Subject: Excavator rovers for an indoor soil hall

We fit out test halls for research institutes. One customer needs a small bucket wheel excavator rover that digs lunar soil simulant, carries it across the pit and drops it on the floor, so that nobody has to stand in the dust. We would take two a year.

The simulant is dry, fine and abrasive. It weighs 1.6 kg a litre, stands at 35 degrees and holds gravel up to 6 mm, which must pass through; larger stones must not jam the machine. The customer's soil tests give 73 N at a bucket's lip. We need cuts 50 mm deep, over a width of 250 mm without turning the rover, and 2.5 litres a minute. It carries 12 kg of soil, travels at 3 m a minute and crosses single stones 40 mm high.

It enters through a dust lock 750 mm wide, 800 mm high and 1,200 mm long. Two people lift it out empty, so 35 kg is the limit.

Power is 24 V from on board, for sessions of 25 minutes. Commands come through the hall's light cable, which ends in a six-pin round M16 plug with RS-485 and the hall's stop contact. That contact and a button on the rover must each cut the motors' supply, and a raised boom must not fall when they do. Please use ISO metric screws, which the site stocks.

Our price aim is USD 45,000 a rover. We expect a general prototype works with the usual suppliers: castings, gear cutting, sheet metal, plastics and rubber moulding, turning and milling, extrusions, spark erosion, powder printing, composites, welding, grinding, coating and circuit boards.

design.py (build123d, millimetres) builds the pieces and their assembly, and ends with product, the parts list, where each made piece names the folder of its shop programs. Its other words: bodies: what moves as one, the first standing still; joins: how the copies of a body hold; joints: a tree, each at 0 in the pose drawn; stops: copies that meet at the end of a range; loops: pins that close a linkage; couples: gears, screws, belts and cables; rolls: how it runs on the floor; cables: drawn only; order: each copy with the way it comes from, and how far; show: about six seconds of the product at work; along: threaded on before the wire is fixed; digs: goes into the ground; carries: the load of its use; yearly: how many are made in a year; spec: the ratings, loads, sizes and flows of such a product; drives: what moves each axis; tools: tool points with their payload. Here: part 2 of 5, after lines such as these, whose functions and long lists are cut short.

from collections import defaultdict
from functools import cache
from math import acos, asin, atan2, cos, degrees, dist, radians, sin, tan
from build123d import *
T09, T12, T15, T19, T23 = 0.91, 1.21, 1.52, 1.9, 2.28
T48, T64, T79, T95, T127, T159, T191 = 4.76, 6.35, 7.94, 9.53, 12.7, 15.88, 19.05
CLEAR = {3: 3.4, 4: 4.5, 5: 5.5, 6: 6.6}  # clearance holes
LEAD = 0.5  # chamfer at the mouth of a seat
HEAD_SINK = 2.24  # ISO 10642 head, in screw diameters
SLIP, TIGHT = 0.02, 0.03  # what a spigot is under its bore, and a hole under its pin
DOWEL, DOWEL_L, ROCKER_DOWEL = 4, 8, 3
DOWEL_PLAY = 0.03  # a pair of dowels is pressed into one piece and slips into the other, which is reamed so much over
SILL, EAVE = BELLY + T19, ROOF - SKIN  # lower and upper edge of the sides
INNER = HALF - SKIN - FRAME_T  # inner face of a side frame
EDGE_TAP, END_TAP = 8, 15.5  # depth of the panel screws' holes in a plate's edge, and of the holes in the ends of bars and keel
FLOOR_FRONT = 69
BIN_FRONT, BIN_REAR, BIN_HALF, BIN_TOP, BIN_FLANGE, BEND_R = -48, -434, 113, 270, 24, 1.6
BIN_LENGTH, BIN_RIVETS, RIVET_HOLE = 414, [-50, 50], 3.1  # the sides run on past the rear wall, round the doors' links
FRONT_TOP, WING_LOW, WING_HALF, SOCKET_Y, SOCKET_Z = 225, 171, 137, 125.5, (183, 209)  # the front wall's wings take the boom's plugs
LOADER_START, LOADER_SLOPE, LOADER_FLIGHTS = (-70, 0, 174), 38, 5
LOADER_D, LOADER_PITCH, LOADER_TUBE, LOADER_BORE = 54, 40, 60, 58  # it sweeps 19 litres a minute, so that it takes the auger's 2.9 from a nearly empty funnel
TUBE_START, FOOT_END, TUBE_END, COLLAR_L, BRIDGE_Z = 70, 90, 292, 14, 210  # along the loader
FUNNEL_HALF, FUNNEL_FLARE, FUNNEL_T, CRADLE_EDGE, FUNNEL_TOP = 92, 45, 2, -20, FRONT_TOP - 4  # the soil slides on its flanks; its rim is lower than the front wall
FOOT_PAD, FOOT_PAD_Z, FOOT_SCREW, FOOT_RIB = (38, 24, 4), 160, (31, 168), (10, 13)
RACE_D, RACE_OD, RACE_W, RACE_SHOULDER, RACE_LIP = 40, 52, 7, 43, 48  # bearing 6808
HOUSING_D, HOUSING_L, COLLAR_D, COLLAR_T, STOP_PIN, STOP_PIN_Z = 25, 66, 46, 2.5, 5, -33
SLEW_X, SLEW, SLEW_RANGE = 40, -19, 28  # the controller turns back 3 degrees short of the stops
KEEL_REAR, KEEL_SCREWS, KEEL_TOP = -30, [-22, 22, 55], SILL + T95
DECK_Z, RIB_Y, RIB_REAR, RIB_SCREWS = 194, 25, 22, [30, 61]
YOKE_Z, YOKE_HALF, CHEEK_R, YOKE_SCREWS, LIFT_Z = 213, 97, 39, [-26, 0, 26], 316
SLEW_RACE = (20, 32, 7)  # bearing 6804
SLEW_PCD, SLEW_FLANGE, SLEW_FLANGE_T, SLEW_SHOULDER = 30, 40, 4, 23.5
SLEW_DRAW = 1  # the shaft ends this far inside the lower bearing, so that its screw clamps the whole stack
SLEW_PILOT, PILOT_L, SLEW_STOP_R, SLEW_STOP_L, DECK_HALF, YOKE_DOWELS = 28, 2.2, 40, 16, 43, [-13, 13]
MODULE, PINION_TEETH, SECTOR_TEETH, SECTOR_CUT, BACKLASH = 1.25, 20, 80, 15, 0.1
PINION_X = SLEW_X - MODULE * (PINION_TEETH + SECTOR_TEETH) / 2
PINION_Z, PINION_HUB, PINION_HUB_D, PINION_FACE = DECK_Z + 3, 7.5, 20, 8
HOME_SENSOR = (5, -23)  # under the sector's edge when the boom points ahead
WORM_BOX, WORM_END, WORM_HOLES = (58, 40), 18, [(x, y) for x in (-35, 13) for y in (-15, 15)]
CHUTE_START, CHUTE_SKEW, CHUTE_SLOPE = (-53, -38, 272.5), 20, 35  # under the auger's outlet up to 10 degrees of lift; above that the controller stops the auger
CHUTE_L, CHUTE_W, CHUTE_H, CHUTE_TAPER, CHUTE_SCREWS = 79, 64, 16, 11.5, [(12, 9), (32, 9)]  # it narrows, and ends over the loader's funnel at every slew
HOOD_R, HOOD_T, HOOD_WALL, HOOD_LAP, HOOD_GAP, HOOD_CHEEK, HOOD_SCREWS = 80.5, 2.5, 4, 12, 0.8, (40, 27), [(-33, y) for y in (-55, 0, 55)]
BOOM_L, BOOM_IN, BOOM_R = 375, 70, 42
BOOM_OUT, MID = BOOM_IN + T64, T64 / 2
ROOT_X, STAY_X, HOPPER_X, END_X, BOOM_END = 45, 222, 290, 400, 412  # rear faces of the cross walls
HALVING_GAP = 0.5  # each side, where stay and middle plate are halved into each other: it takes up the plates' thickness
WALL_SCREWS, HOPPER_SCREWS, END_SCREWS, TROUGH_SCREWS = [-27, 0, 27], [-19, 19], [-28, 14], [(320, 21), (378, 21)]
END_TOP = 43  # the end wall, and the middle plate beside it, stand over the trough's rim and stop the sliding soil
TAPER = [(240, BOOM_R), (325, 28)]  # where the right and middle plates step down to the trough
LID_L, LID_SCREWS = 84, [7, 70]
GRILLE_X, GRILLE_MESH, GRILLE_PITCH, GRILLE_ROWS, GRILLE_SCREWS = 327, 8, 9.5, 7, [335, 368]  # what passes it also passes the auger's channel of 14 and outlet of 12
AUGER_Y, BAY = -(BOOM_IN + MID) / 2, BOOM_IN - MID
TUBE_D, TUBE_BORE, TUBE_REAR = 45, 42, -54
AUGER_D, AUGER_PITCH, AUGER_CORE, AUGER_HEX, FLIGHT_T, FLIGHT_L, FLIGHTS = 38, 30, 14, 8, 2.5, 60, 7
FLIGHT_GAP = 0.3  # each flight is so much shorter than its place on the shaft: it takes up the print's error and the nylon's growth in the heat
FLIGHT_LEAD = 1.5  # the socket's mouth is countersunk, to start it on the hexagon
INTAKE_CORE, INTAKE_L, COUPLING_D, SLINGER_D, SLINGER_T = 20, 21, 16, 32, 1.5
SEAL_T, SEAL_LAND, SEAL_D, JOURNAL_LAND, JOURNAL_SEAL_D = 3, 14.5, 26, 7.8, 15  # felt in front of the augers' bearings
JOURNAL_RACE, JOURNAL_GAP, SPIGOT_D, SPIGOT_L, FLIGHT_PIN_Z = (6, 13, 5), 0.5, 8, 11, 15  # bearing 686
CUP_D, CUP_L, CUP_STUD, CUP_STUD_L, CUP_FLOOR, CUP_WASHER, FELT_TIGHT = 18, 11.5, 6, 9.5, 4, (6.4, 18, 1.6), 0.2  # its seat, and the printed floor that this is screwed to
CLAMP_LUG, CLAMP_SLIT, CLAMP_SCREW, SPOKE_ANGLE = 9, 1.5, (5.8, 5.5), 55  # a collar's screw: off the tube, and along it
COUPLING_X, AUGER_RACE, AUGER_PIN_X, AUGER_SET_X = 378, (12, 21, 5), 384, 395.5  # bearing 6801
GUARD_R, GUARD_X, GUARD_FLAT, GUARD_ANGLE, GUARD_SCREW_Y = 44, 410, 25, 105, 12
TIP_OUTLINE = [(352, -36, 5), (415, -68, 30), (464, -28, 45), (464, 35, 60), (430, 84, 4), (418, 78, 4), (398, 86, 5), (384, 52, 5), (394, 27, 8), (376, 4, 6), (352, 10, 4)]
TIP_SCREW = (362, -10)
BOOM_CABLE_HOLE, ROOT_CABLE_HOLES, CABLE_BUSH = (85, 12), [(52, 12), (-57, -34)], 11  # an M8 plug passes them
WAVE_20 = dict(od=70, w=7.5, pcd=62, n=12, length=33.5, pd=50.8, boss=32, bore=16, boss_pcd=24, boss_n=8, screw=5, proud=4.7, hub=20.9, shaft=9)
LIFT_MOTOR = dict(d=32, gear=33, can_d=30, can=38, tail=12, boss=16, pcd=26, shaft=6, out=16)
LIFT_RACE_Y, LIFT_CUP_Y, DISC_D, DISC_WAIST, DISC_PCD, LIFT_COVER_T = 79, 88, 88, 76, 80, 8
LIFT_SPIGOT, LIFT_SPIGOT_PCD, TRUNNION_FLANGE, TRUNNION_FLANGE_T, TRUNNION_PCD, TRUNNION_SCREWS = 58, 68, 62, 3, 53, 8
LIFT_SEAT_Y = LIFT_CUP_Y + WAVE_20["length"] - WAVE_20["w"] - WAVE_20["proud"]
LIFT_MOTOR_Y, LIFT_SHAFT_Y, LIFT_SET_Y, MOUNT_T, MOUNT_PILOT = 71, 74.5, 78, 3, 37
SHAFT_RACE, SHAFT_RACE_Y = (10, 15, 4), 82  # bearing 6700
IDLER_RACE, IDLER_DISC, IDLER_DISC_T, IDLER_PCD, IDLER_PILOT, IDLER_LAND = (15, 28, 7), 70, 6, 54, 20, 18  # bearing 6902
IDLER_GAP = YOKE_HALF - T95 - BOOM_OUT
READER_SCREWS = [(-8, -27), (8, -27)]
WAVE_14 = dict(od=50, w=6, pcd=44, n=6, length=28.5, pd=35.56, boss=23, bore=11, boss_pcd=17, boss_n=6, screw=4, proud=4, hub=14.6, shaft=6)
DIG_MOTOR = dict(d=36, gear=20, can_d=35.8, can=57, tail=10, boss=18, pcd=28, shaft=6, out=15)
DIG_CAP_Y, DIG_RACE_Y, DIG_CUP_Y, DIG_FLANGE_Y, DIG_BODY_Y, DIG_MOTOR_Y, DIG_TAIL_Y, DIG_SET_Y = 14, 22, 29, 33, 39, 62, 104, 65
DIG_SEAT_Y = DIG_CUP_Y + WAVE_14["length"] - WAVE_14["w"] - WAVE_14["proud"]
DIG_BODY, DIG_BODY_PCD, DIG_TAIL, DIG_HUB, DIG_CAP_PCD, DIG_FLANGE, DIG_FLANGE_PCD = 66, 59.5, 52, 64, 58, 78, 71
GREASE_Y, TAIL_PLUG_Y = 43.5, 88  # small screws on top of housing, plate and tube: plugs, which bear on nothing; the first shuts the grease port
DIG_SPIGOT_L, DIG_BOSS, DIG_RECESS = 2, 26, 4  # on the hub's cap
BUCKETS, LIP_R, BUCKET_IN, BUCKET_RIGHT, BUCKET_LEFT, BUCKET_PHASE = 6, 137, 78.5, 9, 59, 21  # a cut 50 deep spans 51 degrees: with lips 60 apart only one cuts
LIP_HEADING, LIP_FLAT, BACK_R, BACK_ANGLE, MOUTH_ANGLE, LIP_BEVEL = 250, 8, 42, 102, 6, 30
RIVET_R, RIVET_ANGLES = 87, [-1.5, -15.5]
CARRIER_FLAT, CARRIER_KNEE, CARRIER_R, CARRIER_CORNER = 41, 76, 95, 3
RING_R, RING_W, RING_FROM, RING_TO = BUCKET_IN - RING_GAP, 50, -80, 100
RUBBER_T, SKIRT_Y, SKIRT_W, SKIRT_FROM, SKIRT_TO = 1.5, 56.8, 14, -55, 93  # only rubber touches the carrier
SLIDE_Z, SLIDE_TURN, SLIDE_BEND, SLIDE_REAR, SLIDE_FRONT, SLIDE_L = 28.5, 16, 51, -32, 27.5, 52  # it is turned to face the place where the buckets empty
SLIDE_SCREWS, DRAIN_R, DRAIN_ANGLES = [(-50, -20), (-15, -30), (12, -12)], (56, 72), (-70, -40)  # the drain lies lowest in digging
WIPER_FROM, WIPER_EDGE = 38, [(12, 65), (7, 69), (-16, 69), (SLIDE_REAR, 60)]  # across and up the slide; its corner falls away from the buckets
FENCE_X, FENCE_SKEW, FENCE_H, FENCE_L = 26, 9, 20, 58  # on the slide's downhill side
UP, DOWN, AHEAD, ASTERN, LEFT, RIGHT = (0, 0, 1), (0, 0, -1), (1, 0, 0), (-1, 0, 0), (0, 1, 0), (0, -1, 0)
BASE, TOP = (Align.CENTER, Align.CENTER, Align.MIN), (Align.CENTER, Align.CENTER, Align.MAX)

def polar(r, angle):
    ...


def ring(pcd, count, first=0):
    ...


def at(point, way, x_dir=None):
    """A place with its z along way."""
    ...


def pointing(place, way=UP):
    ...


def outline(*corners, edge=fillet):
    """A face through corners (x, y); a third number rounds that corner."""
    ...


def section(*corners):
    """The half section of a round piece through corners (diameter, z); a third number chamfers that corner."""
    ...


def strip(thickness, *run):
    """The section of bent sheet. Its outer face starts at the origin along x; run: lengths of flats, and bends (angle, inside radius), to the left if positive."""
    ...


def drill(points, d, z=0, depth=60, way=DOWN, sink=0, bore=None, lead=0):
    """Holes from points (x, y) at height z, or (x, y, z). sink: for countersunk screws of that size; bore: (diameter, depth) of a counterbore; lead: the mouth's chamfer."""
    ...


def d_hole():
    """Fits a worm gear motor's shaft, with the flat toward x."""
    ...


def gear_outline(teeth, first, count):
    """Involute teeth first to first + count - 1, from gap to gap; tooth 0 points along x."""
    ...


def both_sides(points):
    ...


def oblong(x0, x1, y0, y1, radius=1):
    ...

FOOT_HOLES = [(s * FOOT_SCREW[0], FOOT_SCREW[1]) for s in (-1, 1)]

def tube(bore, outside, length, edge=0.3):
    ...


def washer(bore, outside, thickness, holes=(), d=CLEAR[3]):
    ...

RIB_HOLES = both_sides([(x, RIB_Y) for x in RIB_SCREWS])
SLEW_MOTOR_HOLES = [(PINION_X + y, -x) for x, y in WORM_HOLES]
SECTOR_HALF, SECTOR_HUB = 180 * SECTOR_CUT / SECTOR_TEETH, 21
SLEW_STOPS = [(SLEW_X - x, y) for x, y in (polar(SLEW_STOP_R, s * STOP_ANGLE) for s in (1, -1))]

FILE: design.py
def make_keel():
    with BuildPart() as keel:
        extrude(oblong(KEEL_REAR, FLOOR_FRONT, -INNER, INNER), T95)
        for s in (-1, 1):
            extrude(oblong(KEEL_REAR + 15, FLOOR_FRONT - 15, s * 40, s * (INNER - END_TAP - 4), 6), T95, mode=Mode.SUBTRACT)
            drill([(x, s * INNER) for x in KEEL_SCREWS], 4, T95 / 2, END_TAP, (0, -s, 0))
        drill([(SLEW_X, 0)], SLEW_PILOT, 0, way=UP, bore=(SLEW_RACE[1] - SLIP, SLEW_RACE[2]), lead=LEAD)
        drill(RIB_HOLES, CLEAR[4], 0, way=UP, sink=4)
    return keel.part


def make_rib():
    height = DECK_Z - KEEL_TOP
    with BuildPart() as rib:
        extrude(oblong(RIB_REAR, FLOOR_FRONT, 0, height, 0), T95)
        drill([(x, 0) for x in RIB_SCREWS], 4, T95 / 2, 10, LEFT)
        drill([(x, height) for x in RIB_SCREWS], 4, T95 / 2, 10, RIGHT)
    return rib.part


def make_deck():
    rear, half = PINION_X - 22, RIB_Y + 6
    side = [(FLOOR_FRONT, half, 1), (44, half, 6), (30, DECK_HALF, 6), (rear, DECK_HALF, 3)]
    with BuildPart() as deck:
        extrude(outline(*side, *[(x, -y, r) for x, y, r in side[::-1]]), T95)
        drill([(SLEW_X, 0)], SLEW_PILOT, T95, bore=SLEW_RACE[1:], lead=LEAD)
        drill([(PINION_X, 0)], MODULE * (PINION_TEETH + 2) + 1, T95)
        drill(RIB_HOLES + SLEW_MOTOR_HOLES, CLEAR[4], T95, sink=4)
        drill([(PINION_X, DECK_HALF)], 3.2, PINION_Z + PINION_HUB / 2 - DECK_Z, DECK_HALF, RIGHT)  # a key reaches the pinion's set screw through it
        drill([HOME_SENSOR], 8, T95)
        drill(SLEW_STOPS, STOP_PIN - TIGHT, T95)
    return deck.part


def make_pilot_tube():
    """Its spigots bring the bearing seats of keel and deck in line; the ribs set the height."""
    bore, spigot, length = SLEW_SHOULDER + 1.5, SLEW_PILOT - SLIP, DECK_Z - KEEL_TOP - 0.1
    with BuildPart() as pilot:
        revolve(section((bore, -PILOT_L), (spigot, -PILOT_L, 0.4), (spigot, 0), (SLEW_PILOT + 2, 0), (SLEW_PILOT + 2, length), (spigot, length), (spigot, length + PILOT_L, 0.4), (bore, length + PILOT_L)), Axis.Z)
    return pilot.part


def make_pinion():
    with BuildPart() as pinion:
        Cylinder(PINION_HUB_D / 2, PINION_HUB, align=BASE)
        extrude(Pos(0, 0, PINION_HUB) * outline(*gear_outline(PINION_TEETH, 0, PINION_TEETH)), PINION_FACE)
        extrude(d_hole(), PINION_HUB + PINION_FACE, mode=Mode.SUBTRACT)
        drill([(PINION_HUB_D / 2, 0)], 4, PINION_HUB / 2, PINION_HUB_D / 2, ASTERN)
    return pinion.part


def make_sector():
    root = MODULE * (SECTOR_TEETH / 2 - 1.25)
    with BuildPart() as sector:
        extrude(outline((0, 0), polar(root, -SECTOR_HALF), *gear_outline(SECTOR_TEETH, -(SECTOR_CUT // 2), SECTOR_CUT), polar(root, SECTOR_HALF)), T79)
        Cylinder(SECTOR_HUB, T79, align=BASE)
        drill([(0, 0)], SLEW_RACE[0], T79)
        drill(ring(SLEW_PCD, 4, 45), 4, T79)
    return sector.part


def make_slew_shaft():
    d, length = SLEW_RACE[0] - SLIP, YOKE_Z + T95 - SILL - SLEW_DRAW
    with BuildPart() as shaft:
        revolve(section((0, SLEW_FLANGE_T), (SLEW_FLANGE, SLEW_FLANGE_T, 0.5), (SLEW_FLANGE, 0), (d, 0), (d, -length, LEAD), (0, -length)), Axis.Z)
        drill(ring(SLEW_PCD, 4, 45), CLEAR[4], SLEW_FLANGE_T, SLEW_FLANGE_T)
        drill([(0, 0)], 6, -length, 17, UP)
    return shaft.part


def make_slew_spacer():
    return washer(SLEW_RACE[0] + 0.2, SLEW_SHOULDER, T15)


def make_slew_sleeve():
    """Its length is matched to the shoulders of keel and deck, so that clamping loads only the inner rings."""
    return tube(SLEW_RACE[0] + 0.2, SLEW_SHOULDER, DECK_Z + T95 - SILL - 2 * SLEW_RACE[2])


def make_slew_washer():
    return washer(CLEAR[6], SLEW_SHOULDER, T48)


CHEEK_Y, YOKE_TOP = YOKE_HALF - T95 / 2, YOKE_Z + T95
CHEEK_LOW, CHEEK_DOWELS = YOKE_TOP - LIFT_Z, both_sides([(x, CHEEK_Y) for x in YOKE_DOWELS])


def make_yoke_base():
    """Its left half carries the lift reducer's torque to the slew shaft and is solid; only the right half is lightened."""
    with BuildPart() as base:
        extrude(oblong(-CHEEK_R, CHEEK_R, -YOKE_HALF, YOKE_HALF), T95)
        extrude(oblong(12 - CHEEK_R, CHEEK_R - 12, -30, T95 + 6 - YOKE_HALF, 6), T95 / 2, mode=Mode.SUBTRACT)
        drill([(0, 0)], SLEW_RACE[0], T95, lead=LEAD)
        drill(ring(SLEW_PCD, 4, 45), CLEAR[4], T95)
        drill(both_sides([(x, CHEEK_Y) for x in YOKE_SCREWS]), CLEAR[5], T95)
        drill(CHEEK_DOWELS, DOWEL - TIGHT, T95)
        drill(HOOD_SCREWS, 3, T95)
    return base.part


def yoke_cheek():
    """Its foot is milled square to the bore."""
    with BuildPart() as cheek:
        with BuildSketch():
            Circle(CHEEK_R)
            Rectangle(2 * CHEEK_R, -CHEEK_LOW, align=(Align.CENTER, Align.MAX))
        extrude(amount=T95)
        drill([(x, CHEEK_LOW) for x in YOKE_SCREWS], 5, T95 / 2, 14, LEFT)
        drill([(x, CHEEK_LOW) for x in YOKE_DOWELS], DOWEL + DOWEL_PLAY, T95 / 2, DOWEL_L / 2 + 2, LEFT)
    return cheek.part


def make_right_cheek():
    with BuildPart() as cheek:
        add(yoke_cheek())
        drill([(0, 0)], IDLER_RACE[1] - 4, 0, way=UP, bore=IDLER_RACE[1:], lead=LEAD)
        drill(READER_SCREWS, 3, 0, 7.5, UP)
    return cheek.part


def make_left_cheek():
    with BuildPart() as cheek:
        add(yoke_cheek())
        drill([(0, 0)], LIFT_SPIGOT, T95, lead=LEAD)
        drill(ring(LIFT_SPIGOT_PCD, 6, 15), CLEAR[4], T95)
    return cheek.part


CHUTE_RUN = (90, BEND_R), CHUTE_H - BEND_R - T12
CHUTE_SIDES = {s: Pos(0, s * CHUTE_W / 2) * Rot(0, 0, -s * CHUTE_TAPER) for s in (-1, 1)}  # x along the foot of each side's outer face
CHUTE_FOLDS = {s: side * Pos(0, -s * (BEND_R + T12)) for s, side in CHUTE_SIDES.items()}
CHUTE_PLAN = Pos(CHUTE_START) * Rot(0, 0, 180 - CHUTE_SKEW)  # on the yoke, x pointing the way the soil runs
CHUTE = CHUTE_PLAN * Rot(0, CHUTE_SLOPE, 0)


def chute_floor():
    return outline(*[tuple((CHUTE_FOLDS[s] * Pos(x, 0)).position)[:2] for s, x in ((-1, 0), (-1, CHUTE_L), (1, CHUTE_L), (1, 0))])


def make_chute():
    with BuildPart() as chute:
        extrude(chute_floor(), T12)
        for s, side in CHUTE_SIDES.items():
            extrude(CHUTE_FOLDS[s] * (Plane((0, 0, 0), (0, s, 0), (s, 0, 0)) * strip(T12, *CHUTE_RUN)), CHUTE_L, dir=pointing(side, AHEAD))
            drill([(side * Pos(x, 0, z)).position for x, z in CHUTE_SCREWS], CLEAR[3], depth=T12, way=pointing(side, (0, -s, 0)))
    return chute.part


def make_gear_hood():
    """Lid and skirt cover pinion and sector over the whole slew; two cheeks and the wall between them hold the chute and keep the falling soil in."""
    (length, rise), low = HOOD_CHEEK, YOKE_TOP - CHUTE_START[2]
    cheek = Plane.XZ * outline((0.5, low - 5), (length - 2, low - 5), (length - 2, 0, 5), (length / 2, rise, 5), (0.5, rise, 5))
    with BuildPart() as hood:
        extrude(CHUTE_PLAN * Pos(0, 0, low) * oblong(2, 2 + HOOD_WALL, -CHUTE_W, CHUTE_W, 0), -low - 2 * HOOD_WALL + 2)
        for s, side in CHUTE_SIDES.items():
            face, out = CHUTE * side, pointing(CHUTE * side, (0, s, 0))
            split(bisect_by=Plane(face.position, z_dir=out).offset(HOOD_T / 2), keep=Keep.BOTTOM)
            extrude(face * Rot(0, -CHUTE_SLOPE, 0) * cheek, HOOD_T, dir=out)
            drill([(face * Pos(x, 0, z)).position for x, z in CHUTE_SCREWS], CLEAR[3], depth=HOOD_T, way=out)
        split(bisect_by=Plane.XY.offset(YOKE_TOP), keep=Keep.TOP)
        with BuildSketch(Plane.XY.offset(YOKE_TOP)):  # what stands out past the lid swings over the bin's front wall
            Circle(2 * HOOD_R)
            Circle(HOOD_R - 1, mode=Mode.SUBTRACT)
        extrude(amount=FRONT_TOP + 3 - YOKE_TOP, mode=Mode.SUBTRACT)
        with BuildSketch(Plane.XY.offset(YOKE_TOP)):
            Circle(HOOD_R)
            add(oblong(HOOD_LAP - CHEEK_R, 2 * HOOD_R, -2 * HOOD_R, 2 * HOOD_R, 0), mode=Mode.SUBTRACT)
        extrude(amount=HOOD_T)
        with BuildSketch(Plane.XY.offset(YOKE_TOP)):
            Circle(HOOD_R)
            Circle(HOOD_R - HOOD_T, mode=Mode.SUBTRACT)
            add(oblong(-CHEEK_R - 0.5, 2 * HOOD_R, -2 * HOOD_R, 2 * HOOD_R, 0), mode=Mode.SUBTRACT)
        extrude(amount=DECK_Z + T95 + HOOD_GAP - YOKE_TOP)
        drill(HOOD_SCREWS, CLEAR[3], YOKE_TOP + HOOD_T, HOOD_T)
    return hood.part


# ======== Lift drive; z runs outward along the lift axis

def make_lift_housing():
    """z = 0 lies on the left cheek."""
    mouth, race, seat = LIFT_RACE_Y - 0.5 - YOKE_HALF, LIFT_RACE_Y + RACE_W - YOKE_HALF, LIFT_SEAT_Y - YOKE_HALF
    face, spigot = seat + WAVE_20["w"], LIFT_SPIGOT - 2 * SLIP
    with BuildPart() as housing:
        revolve(section((RACE_OD, mouth, 0.4), (spigot, mouth, 0.5), (spigot, 0), (DISC_D, 0, 0.5), (DISC_D, 5), (DISC_WAIST, 5), (DISC_WAIST, 11), (DISC_D, 11), (DISC_D, face, 0.5),
                        (WAVE_20["od"], face, 0.4), (WAVE_20["od"], seat), (53, seat), (53, race + 1.2), (RACE_LIP, race + 1.2), (RACE_LIP, race), (RACE_OD, race)), Axis.Z)
        drill(ring(LIFT_SPIGOT_PCD, 6, 15), 4, 0, 9.5, UP)
        drill(ring(WAVE_20["pcd"], WAVE_20["n"]), 3, seat, 7)
        drill(ring(DISC_PCD, 4, 45), 3, face, face - 11)
    return housing.part


def make_lift_cover():
    with BuildPart() as cover:
        revolve(section((0, LIFT_COVER_T), (DISC_D, LIFT_COVER_T, 1), (DISC_D, 0, 0.5), (WAVE_20["od"], 0), (WAVE_20["od"], LIFT_COVER_T - 2), (0, LIFT_COVER_T - 2)), Axis.Z)
        drill(ring(DISC_PCD, 4, 45), CLEAR[3], LIFT_COVER_T, bore=(6, 3.2))
    return cover.part


def make_lift_trunnion():
    """z = 0 lies on the inner face of the left plate."""
    race, cup, low, pilot = LIFT_RACE_Y - BOOM_IN, LIFT_CUP_Y - BOOM_IN, -TRUNNION_FLANGE_T, WAVE_20["bore"] - SLIP
    recess, seat = LIFT_MOTOR_Y + MOUNT_T + 1 - BOOM_IN, SHAFT_RACE_Y + SHAFT_RACE[2] - BOOM_IN
    with BuildPart() as trunnion:
        revolve(section((MOUNT_PILOT, low, LEAD), (TRUNNION_FLANGE, low, 0.3), (TRUNNION_FLANGE, 0), (RACE_SHOULDER - SLIP, 0), (RACE_SHOULDER - SLIP, race), (RACE_D, race), (RACE_D, race + RACE_W, 0.5),
                        (WAVE_20["boss"], race + RACE_W), (WAVE_20["boss"], cup), (pilot, cup), (pilot, cup + 3, 0.4), (13, cup + 3), (13, seat), (SHAFT_RACE[1], seat), (SHAFT_RACE[1], recess, 0.3),
                        (MOUNT_PILOT, recess)), Axis.Z)
        drill(ring(TRUNNION_PCD, TRUNNION_SCREWS), CLEAR[4], 0, TRUNNION_FLANGE_T)
        drill(ring(WAVE_20["boss_pcd"], WAVE_20["boss_n"]), WAVE_20["screw"], cup, cup - recess)
    return trunnion.part


MOUNT_FLANGE_Y = BOOM_IN - TRUNNION_FLANGE_T - MOUNT_T


def make_lift_motor_plate():
    """A cup that centres the motor's boss in the trunnion; z = 0 lies on the motor's face."""
    boss, well, pilot, low = LIFT_MOTOR["boss"], LIFT_MOTOR["d"] + 1, MOUNT_PILOT - SLIP, MOUNT_FLANGE_Y - LIFT_MOTOR_Y
    with BuildPart() as plate:
        revolve(section((boss, 0), (well, 0), (well, low, LEAD), (TRUNNION_FLANGE, low, 0.3), (TRUNNION_FLANGE, low + MOUNT_T), (pilot, low + MOUNT_T), (pilot, MOUNT_T, LEAD), (boss, MOUNT_T)), Axis.Z)
        drill(ring(TRUNNION_PCD, TRUNNION_SCREWS), CLEAR[4], low + MOUNT_T, MOUNT_T)
        drill(ring(LIFT_MOTOR["pcd"], 4, 45), CLEAR[3], MOUNT_T, MOUNT_T, sink=3)
    return plate.part


LIFT_PLUG_Z, LIFT_END_Z = LIFT_SEAT_Y - LIFT_SHAFT_Y, LIFT_CUP_Y + WAVE_20["length"] - LIFT_SHAFT_Y


def make_lift_shaft():
    d, socket = WAVE_20["shaft"] - SLIP, LIFT_MOTOR_Y + LIFT_MOTOR["out"] + 2 - LIFT_SHAFT_Y
    journal, race = SHAFT_RACE[0] - SLIP, SHAFT_RACE_Y - LIFT_SHAFT_Y
    with BuildPart() as shaft:
        revolve(section((0, 0), (14, 0, 0.4), (14, race - 0.5), (11.5, race - 0.5), (11.5, race), (journal, race), (journal, LIFT_PLUG_Z), (d, LIFT_PLUG_Z), (d, LIFT_END_Z, 0.4), (0, LIFT_END_Z)), Axis.Z)
        drill([(0, 0)], LIFT_MOTOR["shaft"], 0, socket, UP)
        drill([(7, 0)], 4, LIFT_SET_Y - LIFT_SHAFT_Y, 7, ASTERN)
        with Locations((d / 2 + 1.5, 0, LIFT_END_Z)):
            Box(4, d, 7, align=TOP, mode=Mode.SUBTRACT)  # flat for the wave generator's set screw
    return shaft.part


def cup_washer(wave):
    return washer(wave["bore"] - 2, wave["boss"] + 2, T15, ring(wave["boss_pcd"], wave["boss_n"]), CLEAR[wave["screw"]])


def make_lift_cup_washer():
    return cup_washer(WAVE_20)


def make_dig_cup_washer():
    return cup_washer(WAVE_14)


IDLER_NUT_Z = IDLER_GAP + T95 + 3.5


def make_idler_trunnion():
    """z = 0 lies on the outer face of the right plate."""
    d, end = IDLER_RACE[0], IDLER_GAP + IDLER_RACE[2] - 0.3
    with BuildPart() as trunnion:
        revolve(section((0, -5), (IDLER_PILOT - SLIP, -5, 0.5), (IDLER_PILOT - SLIP, 0), (IDLER_DISC, 0, 0.3), (IDLER_DISC, IDLER_DISC_T, 0.5), (IDLER_LAND, IDLER_DISC_T), (IDLER_LAND, IDLER_GAP),
                        (d, IDLER_GAP), (d, end, 0.4), (9.4, end), (9.4, end + 4.15), (12, end + 4.15), (12, IDLER_NUT_Z + 13, 1.2), (0, IDLER_NUT_Z + 13)), Axis.Z)
        drill(ring(IDLER_PCD, 4, 45), CLEAR[4], IDLER_DISC_T, sink=4)
    return trunnion.part


def make_idler_collar():
    length = IDLER_NUT_Z - IDLER_GAP - IDLER_RACE[2]
    with BuildPart() as collar:
        revolve(section((12.2, 0), (IDLER_LAND, 0, 0.3), (IDLER_LAND, length - 3), (32, length - 3), (32, length, 0.5), (12.2, length)), Axis.Z)
    return collar.part


# ======== Boom; its plates are drawn as seen from the right, its walls as seen from the tip

WALL_HOLES = [(x + T95 / 2, z) for x in (ROOT_X, STAY_X) for z in WALL_SCREWS]
STAY_LOW = -30  # the stay's lower edge under the auger tube
RIGHT_WALL_HOLES = [(x, z) for x, z in WALL_HOLES if z > -27 or x < STAY_X]
HOPPER_HOLES = [(HOPPER_X + T64 / 2, z) for z in HOPPER_SCREWS]
END_HOLES = [(END_X + T95 / 2, z) for z in END_SCREWS]
TAPER_ANGLE = degrees(atan2(TAPER[0][1] - TAPER[1][1], TAPER[1][0] - TAPER[0][0]))
LID_HOLES = [Vector(TAPER[0]) + Vector(polar(s, -TAPER_ANGLE)) for s in LID_SCREWS]
TIP_END = [(*TAPER[0], 20), (*TAPER[1], 20), (BOOM_END, TAPER[1][1], 3), (BOOM_END, -BOOM_R, 3)]


def make_left_plate():
    with BuildPart() as plate:
        with BuildSketch():
            with Locations((BOOM_L / 2, 0)):
                SlotCenterToCenter(BOOM_L, 2 * BOOM_R)
        extrude(amount=T64)
        drill([(0, 0)], RACE_SHOULDER, T64, lead=LEAD)
        drill(ring(TRUNNION_PCD, TRUNNION_SCREWS), 4, T64)
        drill([(BOOM_L, 0)], WAVE_14["od"] + 0.4, 0, way=UP, lead=LEAD)  # clear of the motor's tube, which the housing alone centres
        drill([(BOOM_L, BOOM_R)], 3, T64 / 2, 7, RIGHT)
        drill([(BOOM_L + x, z) for x, z in ring(DIG_BODY_PCD, 6, 30)], CLEAR[3], 0, way=UP, sink=3)
        drill(WALL_HOLES, CLEAR[4], 0, way=UP, sink=4)
        drill([BOOM_CABLE_HOLE], CABLE_BUSH, T64)
    return plate.part


def make_right_plate():
    with BuildPart() as plate:
        with BuildSketch():
            add(outline((0, -BOOM_R), (0, BOOM_R), *TIP_END))
            Circle(BOOM_R)
        extrude(amount=T64)
        drill([(0, 0)], IDLER_PILOT, T64, lead=LEAD)
        drill(ring(IDLER_PCD, 4, 45) + [TIP_SCREW], 4, T64)
        drill(RIGHT_WALL_HOLES, CLEAR[4], T64, sink=4)
        drill(HOPPER_HOLES + TROUGH_SCREWS, CLEAR[3], T64, sink=3)
        drill(END_HOLES, CLEAR[3], T64)
        drill([(p.X, p.Y) for p in LID_HOLES], 3, T64 / 2, EDGE_TAP, (*polar(1, -90 - TAPER_ANGLE), 0))
        drill([(x, TAPER[1][1]) for x in GRILLE_SCREWS], 3, T64 / 2, EDGE_TAP, RIGHT)
    return plate.part


def make_middle_plate():
    rear = ROOT_X + T95
    with BuildPart() as plate:
        extrude(outline((rear, -BOOM_R), (rear, BOOM_R), *TIP_END[:2], (END_X, TAPER[1][1]), (END_X, END_TOP, 0.5), (BOOM_END, END_TOP, 3), TIP_END[-1]), T64)
        extrude(oblong(STAY_X - HALVING_GAP, STAY_X + T95 + HALVING_GAP, 0, 2 * BOOM_R, 0), T64, mode=Mode.SUBTRACT)  # halved into the stay
        drill([(rear, z) for z in WALL_SCREWS], 3, T64 / 2, 10, AHEAD)
        drill(HOPPER_HOLES + TROUGH_SCREWS + END_HOLES, CLEAR[3], 0, way=UP, sink=3)
        drill([(BOOM_L + x, z) for x, z in SLIDE_SCREWS], 3, T64)
        drill([(p.X, p.Y) for p in LID_HOLES], 3, T64 / 2, EDGE_TAP, (*polar(1, -90 - TAPER_ANGLE), 0))
        drill([(x, TAPER[1][1]) for x in GRILLE_SCREWS], 3, T64 / 2, EDGE_TAP, RIGHT)
    return plate.part


def make_root_wall():
    with BuildPart() as wall:
        extrude(oblong(-BOOM_IN, BOOM_IN, -BOOM_R, BOOM_R, 0.5), T95)
        extrude(oblong(12, 40, 12 - BOOM_R, BOOM_R - 12, 6), T95, mode=Mode.SUBTRACT)
        drill([(AUGER_Y, 0)], TUBE_D + 0.3, T95)
        drill(ROOT_CABLE_HOLES, CABLE_BUSH, T95)
        drill([(0, z) for z in WALL_SCREWS], CLEAR[3], T95)
        drill([(BOOM_IN, z) for z in WALL_SCREWS], 4, T95 / 2, 9, ASTERN)
        drill([(-BOOM_IN, z) for z in WALL_SCREWS], 4, T95 / 2, 8.5, AHEAD)
    return wall.part


def make_stay():
    slot = MID + HALVING_GAP
    with BuildPart() as stay:
        extrude(outline((-BOOM_IN, STAY_LOW, 0.5), (-slot, STAY_LOW), (-slot, 0, 0.3), (slot, 0, 0.3), (slot, -BOOM_R), (BOOM_IN, -BOOM_R, 0.5), (BOOM_IN, BOOM_R, 0.5), (-BOOM_IN, BOOM_R, 0.5)), T95)
        extrude(oblong(12, BOOM_IN - 14, 10 - BOOM_R, BOOM_R - 10, 6), T95, mode=Mode.SUBTRACT)
        drill([(AUGER_Y, 0)], TUBE_D + 0.3, T95)
        drill([(BOOM_IN, z) for z in WALL_SCREWS], 4, T95 / 2, 9, ASTERN)
        drill([(-BOOM_IN, z) for z in WALL_SCREWS[1:]], 4, T95 / 2, 8.5, AHEAD)
    return stay.part


def bay_wall(low, high, screws, thickness):
    """A wall across the auger's bay, about the auger's axis."""
    with BuildPart() as wall:
        extrude(oblong(-BAY / 2, BAY / 2, low, high, 0.5), thickness)
        for s in (-1, 1):
            drill([(s * BAY / 2, z) for z in screws], 3, thickness / 2, EDGE_TAP, (-s, 0, 0))
    return wall.part


def make_hopper_wall():
    with BuildPart() as wall:
        add(bay_wall(STAY_LOW, 32, HOPPER_SCREWS, T64))
        drill([(0, 0)], TUBE_D + 0.3, T64)
    return wall.part


AUGER_MOTOR_HOLES = [(y, -x) for x, y in WORM_HOLES]
END_CABLE_HOLE = (ROOT_CABLE_HOLES[1][0] - AUGER_Y, ROOT_CABLE_HOLES[1][1])


def make_end_wall():
    with BuildPart() as wall:
        add(bay_wall(-GUARD_R, END_TOP, END_SCREWS, T95))
        drill([(0, 0)], SEAL_D, 0, SEAL_T, UP, lead=2 * LEAD)
        drill([(0, 0)], AUGER_RACE[1] - 3, SEAL_T, way=UP, bore=AUGER_RACE[1:], lead=LEAD)
        drill(AUGER_MOTOR_HOLES, CLEAR[4], 0, way=UP, sink=4)
        drill([END_CABLE_HOLE], CABLE_BUSH, T95)
        drill([(s * GUARD_SCREW_Y, -GUARD_R) for s in (-1, 1)], 3, T95 / 2, EDGE_TAP, LEFT)
    return wall.part


def make_tip_plate():
    with BuildPart() as plate:
        extrude(outline(*TIP_OUTLINE), T48)
        drill(END_HOLES, CLEAR[3], T48, sink=3)
        drill([TIP_SCREW], CLEAR[4], T48, sink=4)
    return plate.part


def make_lid():
    with BuildPart() as lid:
        extrude(oblong(0, LID_L, -BOOM_OUT, MID), T12)
        drill([(x, y) for x in LID_SCREWS for y in (-BOOM_IN - MID, 0)], CLEAR[3], T12)
    return lid.part


GRILLE_HOLES = [(x, y) for x in GRILLE_SCREWS for y in (-BOOM_IN - MID, 0)]


def make_grille():
    """Keeps stones and fingers from the auger; the stones roll off as the boom is raised."""
    with BuildPart() as grille:
        with BuildSketch():
            add(oblong(GRILLE_X, END_X - 0.3, -BOOM_OUT, MID - 0.3))
            with Locations(((GRILLE_X + END_X) / 2, AUGER_Y)), GridLocations(GRILLE_PITCH, GRILLE_PITCH, GRILLE_ROWS, GRILLE_ROWS):
                Rectangle(GRILLE_MESH, GRILLE_MESH, mode=Mode.SUBTRACT)
        extrude(amount=T09)
        drill(GRILLE_HOLES, CLEAR[3], T09)
    return grille.part


GUARD_RUN = GUARD_FLAT, (GUARD_ANGLE, GUARD_R)


def make_guard():
    with BuildPart() as guard:
        extrude(Plane.XZ * strip(T12, *GUARD_RUN), BAY / 2 - 0.5, both=True)
        drill([(END_X + T95 / 2 - GUARD_X + GUARD_FLAT, s * GUARD_SCREW_Y) for s in (-1, 1)], CLEAR[3], T12, T12)
    return guard.part

def trough_run():
    """Flange, flank, round bottom, flank, flange: the flanks rise at 30 degrees to the bay's plates."""
    outer, corner = TUBE_BORE / 2 + T12, BEND_R + T12
    flank = (BAY / 2 - outer * sin(radians(60)) - corner * (1 - cos(radians(30)))) / cos(radians(60))
    flange = TAPER[1][1] + outer * cos(radians(60)) - flank * sin(radians(60)) - corner * sin(radians(30))
    return flange, (30, BEND_R), flank, (120, TUBE_BORE / 2), flank, (30, BEND_R), flange


TROUGH_X, TROUGH_L = HOPPER_X + T64 + 0.2, END_X - HOPPER_X - T64 - 0.4


def make_trough():
    with BuildPart() as trough:
        extrude(Plane.YZ * (Pos(-BAY / 2, TAPER[1][1]) * Rot(0, 0, -90) * strip(T12, *trough_run())), TROUGH_L, dir=AHEAD)
        drill([(x - TROUGH_X, BAY / 2, z) for x, z in TROUGH_SCREWS], CLEAR[3], depth=BAY, way=RIGHT)
    return trough.part


def make_auger_tube():
    return washer(TUBE_BORE, TUBE_D, HOPPER_X + T64 - TUBE_REAR)


def helical_flight(core, length, d=AUGER_D, pitch=AUGER_PITCH):
    """Right-handed: turning about z, it lifts the soil toward -z."""
    sweep_angle = 360 * FLIGHT_T / pitch
    with BuildPart() as flight:
        with BuildSketch() as blade:
            with BuildLine():
                Polyline(polar(d / 2, sweep_angle / 2), polar(core / 2, sweep_angle / 2))
                ThreePointArc(polar(core / 2, sweep_angle / 2), (-core / 2, 0), polar(core / 2, -sweep_angle / 2))
                Polyline(polar(core / 2, -sweep_angle / 2), polar(d / 2, -sweep_angle / 2))
                ThreePointArc(polar(d / 2, -sweep_angle / 2), (d / 2, 0), polar(d / 2, sweep_angle / 2))
            make_face()
        add(Solid.extrude_linear_with_rotation(blade.face(), (0, 0, 0), (0, 0, length), 360 * length / pitch))
        with BuildSketch(mode=Mode.PRIVATE) as feather:  # the blade ends blunt
            add(outline((0, 0), polar(d, 3), polar(d, sweep_angle)))
            Circle(core / 2 + 0.3, mode=Mode.SUBTRACT)
        for end in (Pos(0, 0, length) * Rot(0, 0, 360 * length / pitch), Rot(180, 0, 0)):
            extrude(end * feather.sketch, FLIGHT_T, both=True, mode=Mode.SUBTRACT)
    return flight.part


def make_intake_flight():
    """Sits on the coupling, and scoops the soil from the trough's lowest corner; its disc shields the felt."""
    with BuildPart() as flight:
        add(helical_flight(INTAKE_CORE, INTAKE_L))
        with Locations((0, 0, INTAKE_L + 0.5)):
            Cylinder(SLINGER_D / 2, SLINGER_T, align=TOP)
        drill([(0, 0)], COUPLING_D + 0.3, INTAKE_L + 0.5)
        drill([(INTAKE_CORE / 2 + 1, 0)], 2.7, AUGER_PIN_X - COUPLING_X, INTAKE_CORE + 2, ASTERN)
    return flight.part


def shaft_flight(d, pitch):
    with BuildPart() as flight:
        add(helical_flight(AUGER_CORE, FLIGHT_L - FLIGHT_GAP, d, pitch))
        with BuildSketch() as socket:
            RegularPolygon(AUGER_HEX / 2 + 0.15, 6, major_radius=False)
        extrude(socket.sketch, FLIGHT_L, mode=Mode.SUBTRACT)
        drill([(0, 0)], AUGER_HEX, way=UP, lead=FLIGHT_LEAD)
        drill([(0, AUGER_CORE / 2 + 1)], 2.7, FLIGHT_PIN_Z, AUGER_CORE + 2, RIGHT)
    return flight.part


def make_auger_flight():
    return shaft_flight(AUGER_D, AUGER_PITCH)


def make_loader_flight():
    return shaft_flight(LOADER_D, LOADER_PITCH)


AUGER_L, LOADER_L = FLIGHTS * FLIGHT_L, LOADER_FLIGHTS * FLIGHT_L
LAND_L = JOURNAL_GAP + SEAL_T
JOURNAL_D, JOURNAL_L = JOURNAL_RACE[0] + 0.005, LAND_L + JOURNAL_RACE[2] + 1


def hexagon_shaft(length):
    with BuildPart() as shaft:
        with BuildSketch():
            RegularPolygon(AUGER_HEX / 2, 6, major_radius=False)
        extrude(amount=length)
        revolve(section((0, -JOURNAL_L), (JOURNAL_D, -JOURNAL_L, 0.5), (JOURNAL_D, -LAND_L), (JOURNAL_LAND, -LAND_L), (JOURNAL_LAND, 0), (0, 0)), Axis.Z)
        revolve(section((0, length), (SPIGOT_D - 2 * SLIP, length), (SPIGOT_D - 2 * SLIP, length + SPIGOT_L, 0.5), (0, length + SPIGOT_L)), Axis.Z)
        drill([(SPIGOT_D, 0)], 2.5, length + AUGER_PIN_X - COUPLING_X, way=ASTERN)
        drill([(0, AUGER_HEX)], 2.5, FLIGHT_PIN_Z, way=RIGHT)
    return shaft.part


def make_auger_shaft():
    return hexagon_shaft(AUGER_L)


def make_loader_shaft():
    return hexagon_shaft(LOADER_L)


def make_auger_coupling():
    land, race, d = END_X - COUPLING_X - 1, END_X - COUPLING_X + SEAL_T, AUGER_RACE[0]
    with BuildPart() as coupling:
        revolve(section((SPIGOT_D, 0), (COUPLING_D, 0, 0.5), (COUPLING_D, land), (SEAL_LAND, land), (SEAL_LAND, race), (d, race), (d, race + AUGER_RACE[2], 0.3), (SPIGOT_D, race + AUGER_RACE[2])), Axis.Z)
        drill([(COUPLING_D / 2, 0)], 2.5, AUGER_PIN_X - COUPLING_X, way=ASTERN)
        drill([(COUPLING_D / 2, 0)], 4, AUGER_SET_X - COUPLING_X, 8, ASTERN)
    return coupling.part


def make_auger_felt():
    return washer(SEAL_LAND - 0.5, SEAL_D + FELT_TIGHT, SEAL_T)


def make_journal_felt():
    return washer(JOURNAL_LAND - 0.5, JOURNAL_SEAL_D + FELT_TIGHT, SEAL_T)


CUP_RELIEF = 2


def make_journal_cup():
    """z = 0 lies on its mouth; one nut holds it. The bearing slides in it, and comes out with the felt when the shaft is drawn."""
    _, od, width = JOURNAL_RACE
    seat, neck, end = -SEAL_T - width, CUP_STUD - 1.5, -CUP_L - CUP_STUD_L
    with BuildPart() as cup:
        revolve(section((0, seat - 1.5), (od - 2, seat - 1.5), (od - 2, seat), (od, seat), (od, -SEAL_T, 0.3), (JOURNAL_SEAL_D, -SEAL_T), (JOURNAL_SEAL_D, 0, 0.3), (CUP_D, 0, 0.3), (CUP_D, -CUP_L, 0.3),
                        (neck, -CUP_L), (neck, -CUP_L - CUP_RELIEF), (CUP_STUD, -CUP_L - CUP_RELIEF), (CUP_STUD, end, 0.6), (0, end)), Axis.Z)
    return cup.part


def clamp_lugs(place, d):
    """Lugs and slit of a collar that stands on place round a tube of diameter d; they point along its y."""
    screw = d / 2 + CLAMP_SCREW[0]
    extrude(place * Pos(0, 0, 1) * oblong(-CLAMP_LUG / 2, CLAMP_LUG / 2, d / 2 + 0.6, screw + 4.2), 9)
    extrude(place * Pos(0, 0, -4) * oblong(-CLAMP_SLIT / 2, CLAMP_SLIT / 2, AUGER_CORE, d, 0), COLLAR_L + 4, mode=Mode.SUBTRACT)
    drill([(place * Pos(CLAMP_LUG / 2, screw, CLAMP_SCREW[1])).position], CLEAR[3], depth=CLAMP_LUG, way=pointing(place, ASTERN))


def make_spider():
    """A slit collar on the tube's end, on z = 0; its one spoke stands above the outlet, and carries the journal's cup."""
    with BuildPart() as spider:
        revolve(section((TUBE_BORE, -CUP_FLOOR), (TUBE_D + 4, -CUP_FLOOR), (TUBE_D + 4, 10), (TUBE_D + 0.2, 10), (TUBE_D + 0.2, 0), (TUBE_BORE, 0)), Axis.Z)
        clamp_lugs(Location(), TUBE_D)
        extrude(Rot(0, 0, SPOKE_ANGLE) * oblong(-6, 6, 0, TUBE_BORE / 2 + 1.5, 0.5), -CUP_FLOOR)
        Cylinder(CUP_D / 2, CUP_FLOOR, align=TOP)
        drill([(0, 0)], CUP_STUD + 0.2)
    return spider.part


# ======== Loader: a second, larger auger, which lifts the soil from under the chute to the bin's rear half; z runs up along it, y lies above it

LOADER = at(LOADER_START, (-cos(radians(LOADER_SLOPE)), 0, sin(radians(LOADER_SLOPE))), RIGHT)
HEAD_Z = LOADER_L + END_X - COUPLING_X  # inner face of the motor's plate


def make_loader_tube():
    return washer(LOADER_BORE, LOADER_TUBE, TUBE_END - TUBE_START)


FOOT_CLAMP = LOADER * Pos(0, 0, FOOT_END) * Rot(180, 0, 0)


def funnel_section(wall):
    """Across the loader: the cradle under the screw and the flanks that flare from its edges, all grown by wall."""
    edge, low = ((LOADER_BORE / 2) ** 2 - CRADLE_EDGE ** 2) ** 0.5, CRADLE_EDGE - wall / cos(radians(FUNNEL_FLARE))
    side = [(edge, low), (FUNNEL_HALF + wall, low + (FUNNEL_HALF + wall - edge) * tan(radians(FUNNEL_FLARE))), (FUNNEL_HALF + wall, FUNNEL_HALF + wall)]
    with BuildSketch() as face:
        add(outline(*side, *[(-x, y) for x, y in side[::-1]]))
        Circle(LOADER_BORE / 2 + wall)
    return face.sketch


def make_loader_foot():
    """Drawn in its place on the bin's front wall: a funnel under the chute's whole sweep, a pocket for the journal's cup, and a slit collar for the tube."""
    (reach, height, pad), outside, boss = FOOT_PAD, LOADER_TUBE + 4, CUP_D + 5
    mouth, floor, intake = -JOURNAL_GAP, -JOURNAL_GAP - CUP_L - CUP_FLOOR, TUBE_START - FUNNEL_T
    with BuildPart() as foot:
        extrude(LOADER * Pos(0, 0, mouth - FUNNEL_T) * funnel_section(FUNNEL_T), TUBE_START - mouth + FUNNEL_T)
        for s in (-1, 1):
            extrude(Pos(0, 0, FOOT_PAD_Z) * oblong(LOADER_START[0] - 4, BIN_FRONT, *[s * y for y in FOOT_RIB], 0), FUNNEL_TOP - FOOT_PAD_Z)
            extrude(Plane.YZ.offset(BIN_FRONT - pad) * oblong(s * FOOT_RIB[0], s * reach, FOOT_PAD_Z, FOOT_PAD_Z + height, 0), pad)
        extrude(LOADER * Pos(0, 0, mouth) * funnel_section(0), intake - mouth, mode=Mode.SUBTRACT)
        split(bisect_by=Plane.XY.offset(FUNNEL_TOP), keep=Keep.BOTTOM)
        split(bisect_by=Plane.YZ.offset(BIN_FRONT), keep=Keep.BOTTOM)
        drill([(BIN_FRONT, y, z) for y, z in FOOT_HOLES], CLEAR[3], depth=pad, way=ASTERN)
        revolve(LOADER * section((0, floor), (boss, floor), (boss, mouth), (0, mouth)), Axis(LOADER))
        drill([(LOADER * Pos(0, 0, mouth)).position], CUP_STUD + 0.2, depth=mouth - floor, way=pointing(LOADER, DOWN), bore=(CUP_D + 0.4, CUP_L))
        revolve(LOADER * section((0, intake), (outside, intake), (outside, FOOT_END), (0, FOOT_END)), Axis(LOADER))
        drill([FOOT_CLAMP.position], LOADER_BORE, depth=FOOT_END - intake, way=pointing(FOOT_CLAMP), bore=(LOADER_TUBE + 0.2, FOOT_END - TUBE_START))
        clamp_lugs(FOOT_CLAMP, LOADER_TUBE)
        extrude(FOOT_CLAMP * Pos(0, 0, COLLAR_L) * oblong(-outside, outside, 0, outside, 0), -CLAMP_SLIT, mode=Mode.SUBTRACT)  # frees the collar's halves
    return foot.part


HEAD_CLAMP = Pos(0, 0, TUBE_END - COLLAR_L) * Rot(0, 0, 180)


def make_loader_head():
    """A slit collar on the tube, a hood that is open below, and the motor's plate."""
    bore, outside, low = LOADER_TUBE + 0.2, LOADER_TUBE + 6, TUBE_END - COLLAR_L
    with BuildPart() as head:
        revolve(section((bore, low), (LOADER_TUBE + 4, low), (LOADER_TUBE + 4, TUBE_END - 3), (outside, TUBE_END - 3), (outside, HEAD_Z), (bore, HEAD_Z)), Axis.Z)
        extrude(Pos(0, 0, TUBE_END) * oblong(-outside, outside, -outside, -4, 0), HEAD_Z - TUBE_END, mode=Mode.SUBTRACT)
        clamp_lugs(HEAD_CLAMP, LOADER_TUBE)
        with BuildSketch(Plane.XY.offset(HEAD_Z)):
            Circle(outside / 2 + 1)
            add(oblong(WORM_END - WORM_BOX[0] - 2, 0, -WORM_BOX[1] / 2 - 2, WORM_BOX[1] / 2 + 2, 4))
        extrude(amount=T95)
        drill([(0, 0)], COUPLING_D, HEAD_Z, way=UP, bore=(SEAL_D, SEAL_T))
        drill(WORM_HOLES, CLEAR[4], HEAD_Z, way=UP, sink=4)
    return head.part


# ======== Bucket wheel; its round pieces are drawn with z as the boom's y

def make_dig_housing():
    nose, shoulder, od = DIG_RACE_Y - 3, DIG_RACE_Y + 2 * RACE_W, WAVE_14["od"]
    with BuildPart() as housing:
        revolve(section((DIG_BOSS + 2, nose), (RACE_D, nose, 0.5), (RACE_D, DIG_RACE_Y - 1.1), (38.6, DIG_RACE_Y - 1.1), (38.6, DIG_RACE_Y), (RACE_D, DIG_RACE_Y), (RACE_D, shoulder), (RACE_SHOULDER, shoulder),
                        (RACE_SHOULDER, DIG_BODY_Y), (DIG_BODY, DIG_BODY_Y, 0.5), (DIG_BODY, BOOM_IN, 0.3), (od, BOOM_IN, 0.5), (od, DIG_SEAT_Y), (37, DIG_SEAT_Y), (37, DIG_CUP_Y - 1), (DIG_BOSS + 2, DIG_CUP_Y - 1)), Axis.Z)
        drill(ring(WAVE_14["pcd"], WAVE_14["n"]), 3, DIG_SEAT_Y, 6.3)
        drill(ring(DIG_BODY_PCD, 6, 30), 3, BOOM_IN, 8)
        drill([(DIG_BODY / 2, 0)], 5, DIG_SET_Y, DIG_BODY / 2, ASTERN)
        drill([(0, -DIG_BODY / 2)], 4, GREASE_Y, DIG_BODY / 2, LEFT)
    return housing.part


def make_dig_motor_tube():
    """Two pilots, turned in one chucking, centre the motor's boss in the circular spline's bore; the motor's screws have clearance, and its can is free."""
    d, face, boss = WAVE_14["od"] - SLIP, DIG_MOTOR_Y - 3, DIG_MOTOR["boss"]
    with BuildPart() as mount:
        revolve(section((boss, face), (d, face, 0.5), (d, BOOM_OUT), (DIG_TAIL, BOOM_OUT), (DIG_TAIL, DIG_TAIL_Y, 0.5), (45, DIG_TAIL_Y, 0.5), (45, DIG_MOTOR_Y), (boss, DIG_MOTOR_Y)), Axis.Z)
        drill(ring(DIG_MOTOR["pcd"], 4, 45), CLEAR[3], face, 3, UP)
        drill([(0, -DIG_TAIL / 2)], 4, TAIL_PLUG_Y, DIG_TAIL / 2, LEFT)
    return mount.part


def make_dig_hub():
    mouth, lip = DIG_RACE_Y - DIG_SPIGOT_L, DIG_RACE_Y + 2 * RACE_W
    with BuildPart() as hub:
        revolve(section((RACE_OD, mouth, 0.4), (DIG_HUB, mouth, 0.4), (DIG_HUB, DIG_FLANGE_Y), (DIG_FLANGE, DIG_FLANGE_Y), (DIG_FLANGE, lip + 2, 0.5), (RACE_LIP, lip + 2), (RACE_LIP, lip), (RACE_OD, lip)), Axis.Z)
        drill(ring(DIG_CAP_PCD, 6, 30), 3, mouth, 10.5, UP)
        drill(ring(DIG_FLANGE_PCD, 6), 3, DIG_FLANGE_Y, way=UP)
    return hub.part


def make_dig_hub_cap():
    """Its spigot centres it in the hub's bearing bore, and its pilot centres the flexspline."""
    pilot, boss, face, floor = WAVE_14["bore"] - SLIP, WAVE_14["boss"], DIG_RACE_Y - DIG_SPIGOT_L, DIG_RACE_Y - DIG_RECESS
    with BuildPart() as cap:
        revolve(section((0, DIG_CAP_Y), (DIG_HUB + 3, DIG_CAP_Y, 0.5), (DIG_HUB + 3, face), (RACE_OD - SLIP, face), (RACE_OD - SLIP, DIG_RACE_Y, 0.4), (RACE_LIP, DIG_RACE_Y), (RACE_LIP, floor), (DIG_BOSS, floor),
                        (DIG_BOSS, DIG_CUP_Y, (DIG_BOSS - boss) / 2), (pilot, DIG_CUP_Y), (pilot, DIG_CUP_Y + 2.5, 0.3), (0, DIG_CUP_Y + 2.5)), Axis.Z)
        drill(ring(DIG_CAP_PCD, 6, 30), CLEAR[3], DIG_CAP_Y, way=UP, sink=3)
        drill(ring(WAVE_14["boss_pcd"], WAVE_14["boss_n"]), WAVE_14["screw"], DIG_CUP_Y, 10)
    return cap.part


def carrier_run():
    """Hub flat, cone and rim of the dished carrier."""
    rise = BUCKET_LEFT - DIG_FLANGE_Y + T19
    angle = atan2(rise, CARRIER_KNEE - CARRIER_FLAT)
    first, second = (CARRIER_CORNER + T19) * tan(angle / 2), CARRIER_CORNER * tan(angle / 2)
    return CARRIER_FLAT - first, (degrees(angle), CARRIER_CORNER), rise / sin(angle) - first - second, (-degrees(angle), CARRIER_CORNER), CARRIER_R - CARRIER_KNEE - second


BUCKET_ANGLES = [BUCKET_PHASE + 360 * k / BUCKETS for k in range(BUCKETS)]
BUCKET_RIVETS = [polar(RIVET_R, -a - b) for a in BUCKET_ANGLES for b in RIVET_ANGLES]


def make_carrier():
    with BuildPart() as carrier:
        revolve(Plane.XZ * strip(T19, *carrier_run()), Axis.Z)
        drill([(0, 0)], DIG_HUB + 0.3, T19)
        drill(ring(DIG_FLANGE_PCD, 6), CLEAR[3], T19)
        drill(BUCKET_RIVETS, RIVET_HOLE, 0, way=UP)
    return carrier.part


def make_tie_ring():
    """Joins the buckets' right sides, so that all six share a load on one lip."""
    return washer(2 * BUCKET_IN, 2 * CARRIER_R, T15, BUCKET_RIVETS, RIVET_HOLE)


def make_bucket_side():
    """About the wheel's axis, with its lip on x."""
    lip = Vector(LIP_R, 0)
    heel = lip + Vector(polar(LIP_FLAT, LIP_HEADING))
    centre = heel + Vector(polar(BACK_R, LIP_HEADING - 90))
    back = [centre + Vector(polar(BACK_R, LIP_HEADING + 90 - BACK_ANGLE * f)) for f in (0.5, 1)]
    with BuildPart() as side:
        with BuildSketch():
            with BuildLine():
                ThreePointArc(back[1], polar(BUCKET_IN, -8), polar(BUCKET_IN, MOUTH_ANGLE))
                Polyline(polar(BUCKET_IN, MOUTH_ANGLE), lip, heel)
                ThreePointArc(heel, *back)
            make_face()
        extrude(amount=T19, dir=UP)
        drill([polar(RIVET_R, a) for a in RIVET_ANGLES], RIVET_HOLE, T19)
    return side.part


BACK_W, BACK_RUN, LIP_LAND = BUCKET_LEFT - BUCKET_RIGHT - 2 * T19, (LIP_FLAT, (BACK_ANGLE, BACK_R - T19)), 0.5


def make_bucket_back():
    with BuildPart() as back:
        extrude(Plane.XZ * strip(T19, *BACK_RUN), BACK_W / 2, both=True)
        extrude(Plane.XZ * outline((0, LIP_LAND), ((T19 - LIP_LAND) / tan(radians(LIP_BEVEL)), T19), (0, T19)), BACK_W, both=True, mode=Mode.SUBTRACT)  # cutting edge
    return back.part


def make_soil_ring():
    with BuildPart() as shell:
        extrude(Plane.XZ * strip(T12, (RING_TO - RING_FROM, RING_R - T12)), RING_W / 2, both=True)
    return shell.part


SKIRT_RUN = [(SKIRT_TO - SKIRT_FROM, RING_R - T12 - RUBBER_T)]


def make_ring_skirt():
    """Lies in the soil ring, and shuts the gap to the carrier."""
    with BuildPart() as skirt:
        extrude(Plane.XZ * strip(RUBBER_T, *SKIRT_RUN), SKIRT_W / 2, both=True)
    return skirt.part


def along_fence(up, aside=0):
    return FENCE_X + aside - up * tan(radians(FENCE_SKEW)), up


SLIDE_TAB = [(SLIDE_REAR, 0), (SLIDE_FRONT, 0), along_fence(FENCE_L, SLIDE_FRONT - FENCE_X), (0, SLIDE_L), (SLIDE_REAR, SLIDE_L)]
SLIDE_PLANE = Plane(origin=(0, SLIDE_Z + (BEND_R + T09) * sin(radians(SLIDE_BEND)), -(BEND_R + T09) * (1 - cos(radians(SLIDE_BEND)))), x_dir=AHEAD, z_dir=(0, *polar(1, 90 - SLIDE_BEND)))


def slide_disc():
    """The slide's flat part, which closes the wheel's right side; what falls into the ring leaves by its drain."""
    with BuildSketch() as disc:
        Circle(RING_R)
        add(outline((-90, SLIDE_Z - 2), (SLIDE_REAR, SLIDE_Z - 2), (SLIDE_REAR, SLIDE_Z), (SLIDE_FRONT, SLIDE_Z), (SLIDE_FRONT, SLIDE_Z - 2, 0.5), (SLIDE_FRONT + 1.5, SLIDE_Z - 2, 0.5), (SLIDE_FRONT + 1.5, 90), (-90, 90)), mode=Mode.SUBTRACT)
        first, last = (angle - SLIDE_TURN for angle in DRAIN_ANGLES)
        SlotArc(Edge.make_circle(sum(DRAIN_R) / 2, start_angle=first, end_angle=last), DRAIN_R[1] - DRAIN_R[0], mode=Mode.SUBTRACT)
    return disc.sketch


def make_slide():
    with BuildPart() as slide:
        extrude(slide_disc(), T09, dir=DOWN)
        extrude(Plane.YZ.offset(SLIDE_REAR) * (Pos(SLIDE_Z, -T09) * strip(T09, (-SLIDE_BEND, BEND_R))), SLIDE_FRONT - SLIDE_REAR, dir=AHEAD)
        extrude(SLIDE_PLANE * outline(*SLIDE_TAB), -T09)
        drill([Vector(p).rotate(Axis.Z, -SLIDE_TURN) for p in SLIDE_SCREWS], CLEAR[3], 0, T09)
    return slide.part


def make_wiper():
    """Carries the slide on to the carrier, under the buckets' whole width; it gives way to a stone."""
    with BuildPart() as wiper:
        extrude(outline((SLIDE_REAR, WIPER_FROM), along_fence(WIPER_FROM), along_fence(FENCE_L), *WIPER_EDGE), RUBBER_T)
    return wiper.part


def make_fence():
    with BuildPart() as fence:
        extrude(outline((0, 0), (FENCE_L, 0), (FENCE_L, 2), (FENCE_L - FENCE_H - 3, FENCE_H, 3), (0, FENCE_H, 3)), T09)
    return fence.part


# ======== Bought parts, to their catalogue sizes

HEADS = {"cap": {3: 5.5, 4: 7, 5: 8.5, 6: 10}, "button": {3: 5.7, 4: 7.6, 6: 10.5}}
KEYS = {"cap": {3: 2.5, 4: 3, 5: 4, 6: 5}, "set": {3: 1.5, 4: 2, 5: 2.5}, "button": {3: 2, 4: 2.5, 6: 4}, "sunk": {3: 2, 4: 2.5, 5: 3}}
STANDARDS = {"cap": "ISO4762", "button": "ISO7380", "sunk": "ISO10642", "set": "ISO4026"}


def hexagon(across):
    with BuildSketch() as face:
        RegularPolygon(across / 2, 6, major_radius=False)
    return face.sketch


@cache
def make_screw(kind, d, length):
    head = HEADS.get(kind, {}).get(d, HEAD_SINK * d)
    top, crown = {"cap": (d, [(d, 0), (head, 0), (head, d, 0.1 * d)]), "button": (0.55 * d, [(d, 0), (head, 0), (head, 0.08 * d), (0.8 * head, 0.36 * d), (0.45 * head, 0.55 * d)]),
                  "sunk": (0, [(d, (d - head) / 2), (head, 0)]), "set": (0, [(d, 0)])}[kind]
    with BuildPart() as screw:
        revolve(section((0, -length), (d, -length, 0.12 * d), *crown, (0, top)), Axis.Z)
        extrude(Pos(0, 0, top) * hexagon(KEYS[kind][d]), -0.4 * d, mode=Mode.SUBTRACT)
    return screw.part


def nut(d, across, height):
    with BuildPart() as piece:
        extrude(hexagon(across), height)
        revolve(section((d, 0), (across, 0), (1.2 * across, 0.058 * across), (1.2 * across, height - 0.058 * across), (across, height), (d, height)), Axis.Z, mode=Mode.INTERSECT)
    return piece.part


def turned(*corners):
    with BuildPart() as piece:
        revolve(section(*corners), Axis.Z)
    return piece.part


def rivet(grip):
    head = [(5.2, 0), (4.4, 1), (2.2, 1.6), (0, 1.8)]
    return turned(*[(d, -grip - z) for d, z in head[::-1]], (3, -grip), (3, 0), *head)


def pin(d, length):
    return turned((0, 0), (d, 0, 0.1 * d), (d, length, 0.1 * d), (0, length))


def inner_ring(d, od, w):
    return washer(d, d + 0.32 * (od - d), w)


def outer_ring(d, od, w):
    return tube(d + 0.32 * (od - d) + 0.4, od, w)


def bush(d, length):
    return turned((d, 1), (d + 8, 1), (d + 8, 0), (d + 2, 0), (d + 2, 1 - length, 0.4), (d, 1 - length))


def make_circlip():
    groove, lug, gap = 15.2 / 2, 3.7, 3.3  # DIN 471 16 x 1
    with BuildPart() as clip:
        with BuildSketch():
            with Locations((0, 0.4)):
                Circle(groove + 1.8)
            Rectangle(gap + 6.8, groove + lug, align=(Align.CENTER, Align.MAX))
            Circle(groove + lug, mode=Mode.INTERSECT)
            Circle(groove, mode=Mode.SUBTRACT)
            Rectangle(gap, 2 * groove, align=(Align.CENTER, Align.MAX), mode=Mode.SUBTRACT)
        extrude(amount=1)
        drill([(-3.35, -9), (3.35, -9)], 1.7, 1)
    return clip.part


def make_snap_ring():
    with BuildPart() as clip:
        add(washer(38.6, RACE_SHOULDER, 1))
        Box(4, RACE_SHOULDER, 3, align=(Align.CENTER, Align.MAX, Align.CENTER), mode=Mode.SUBTRACT)
    return clip.part
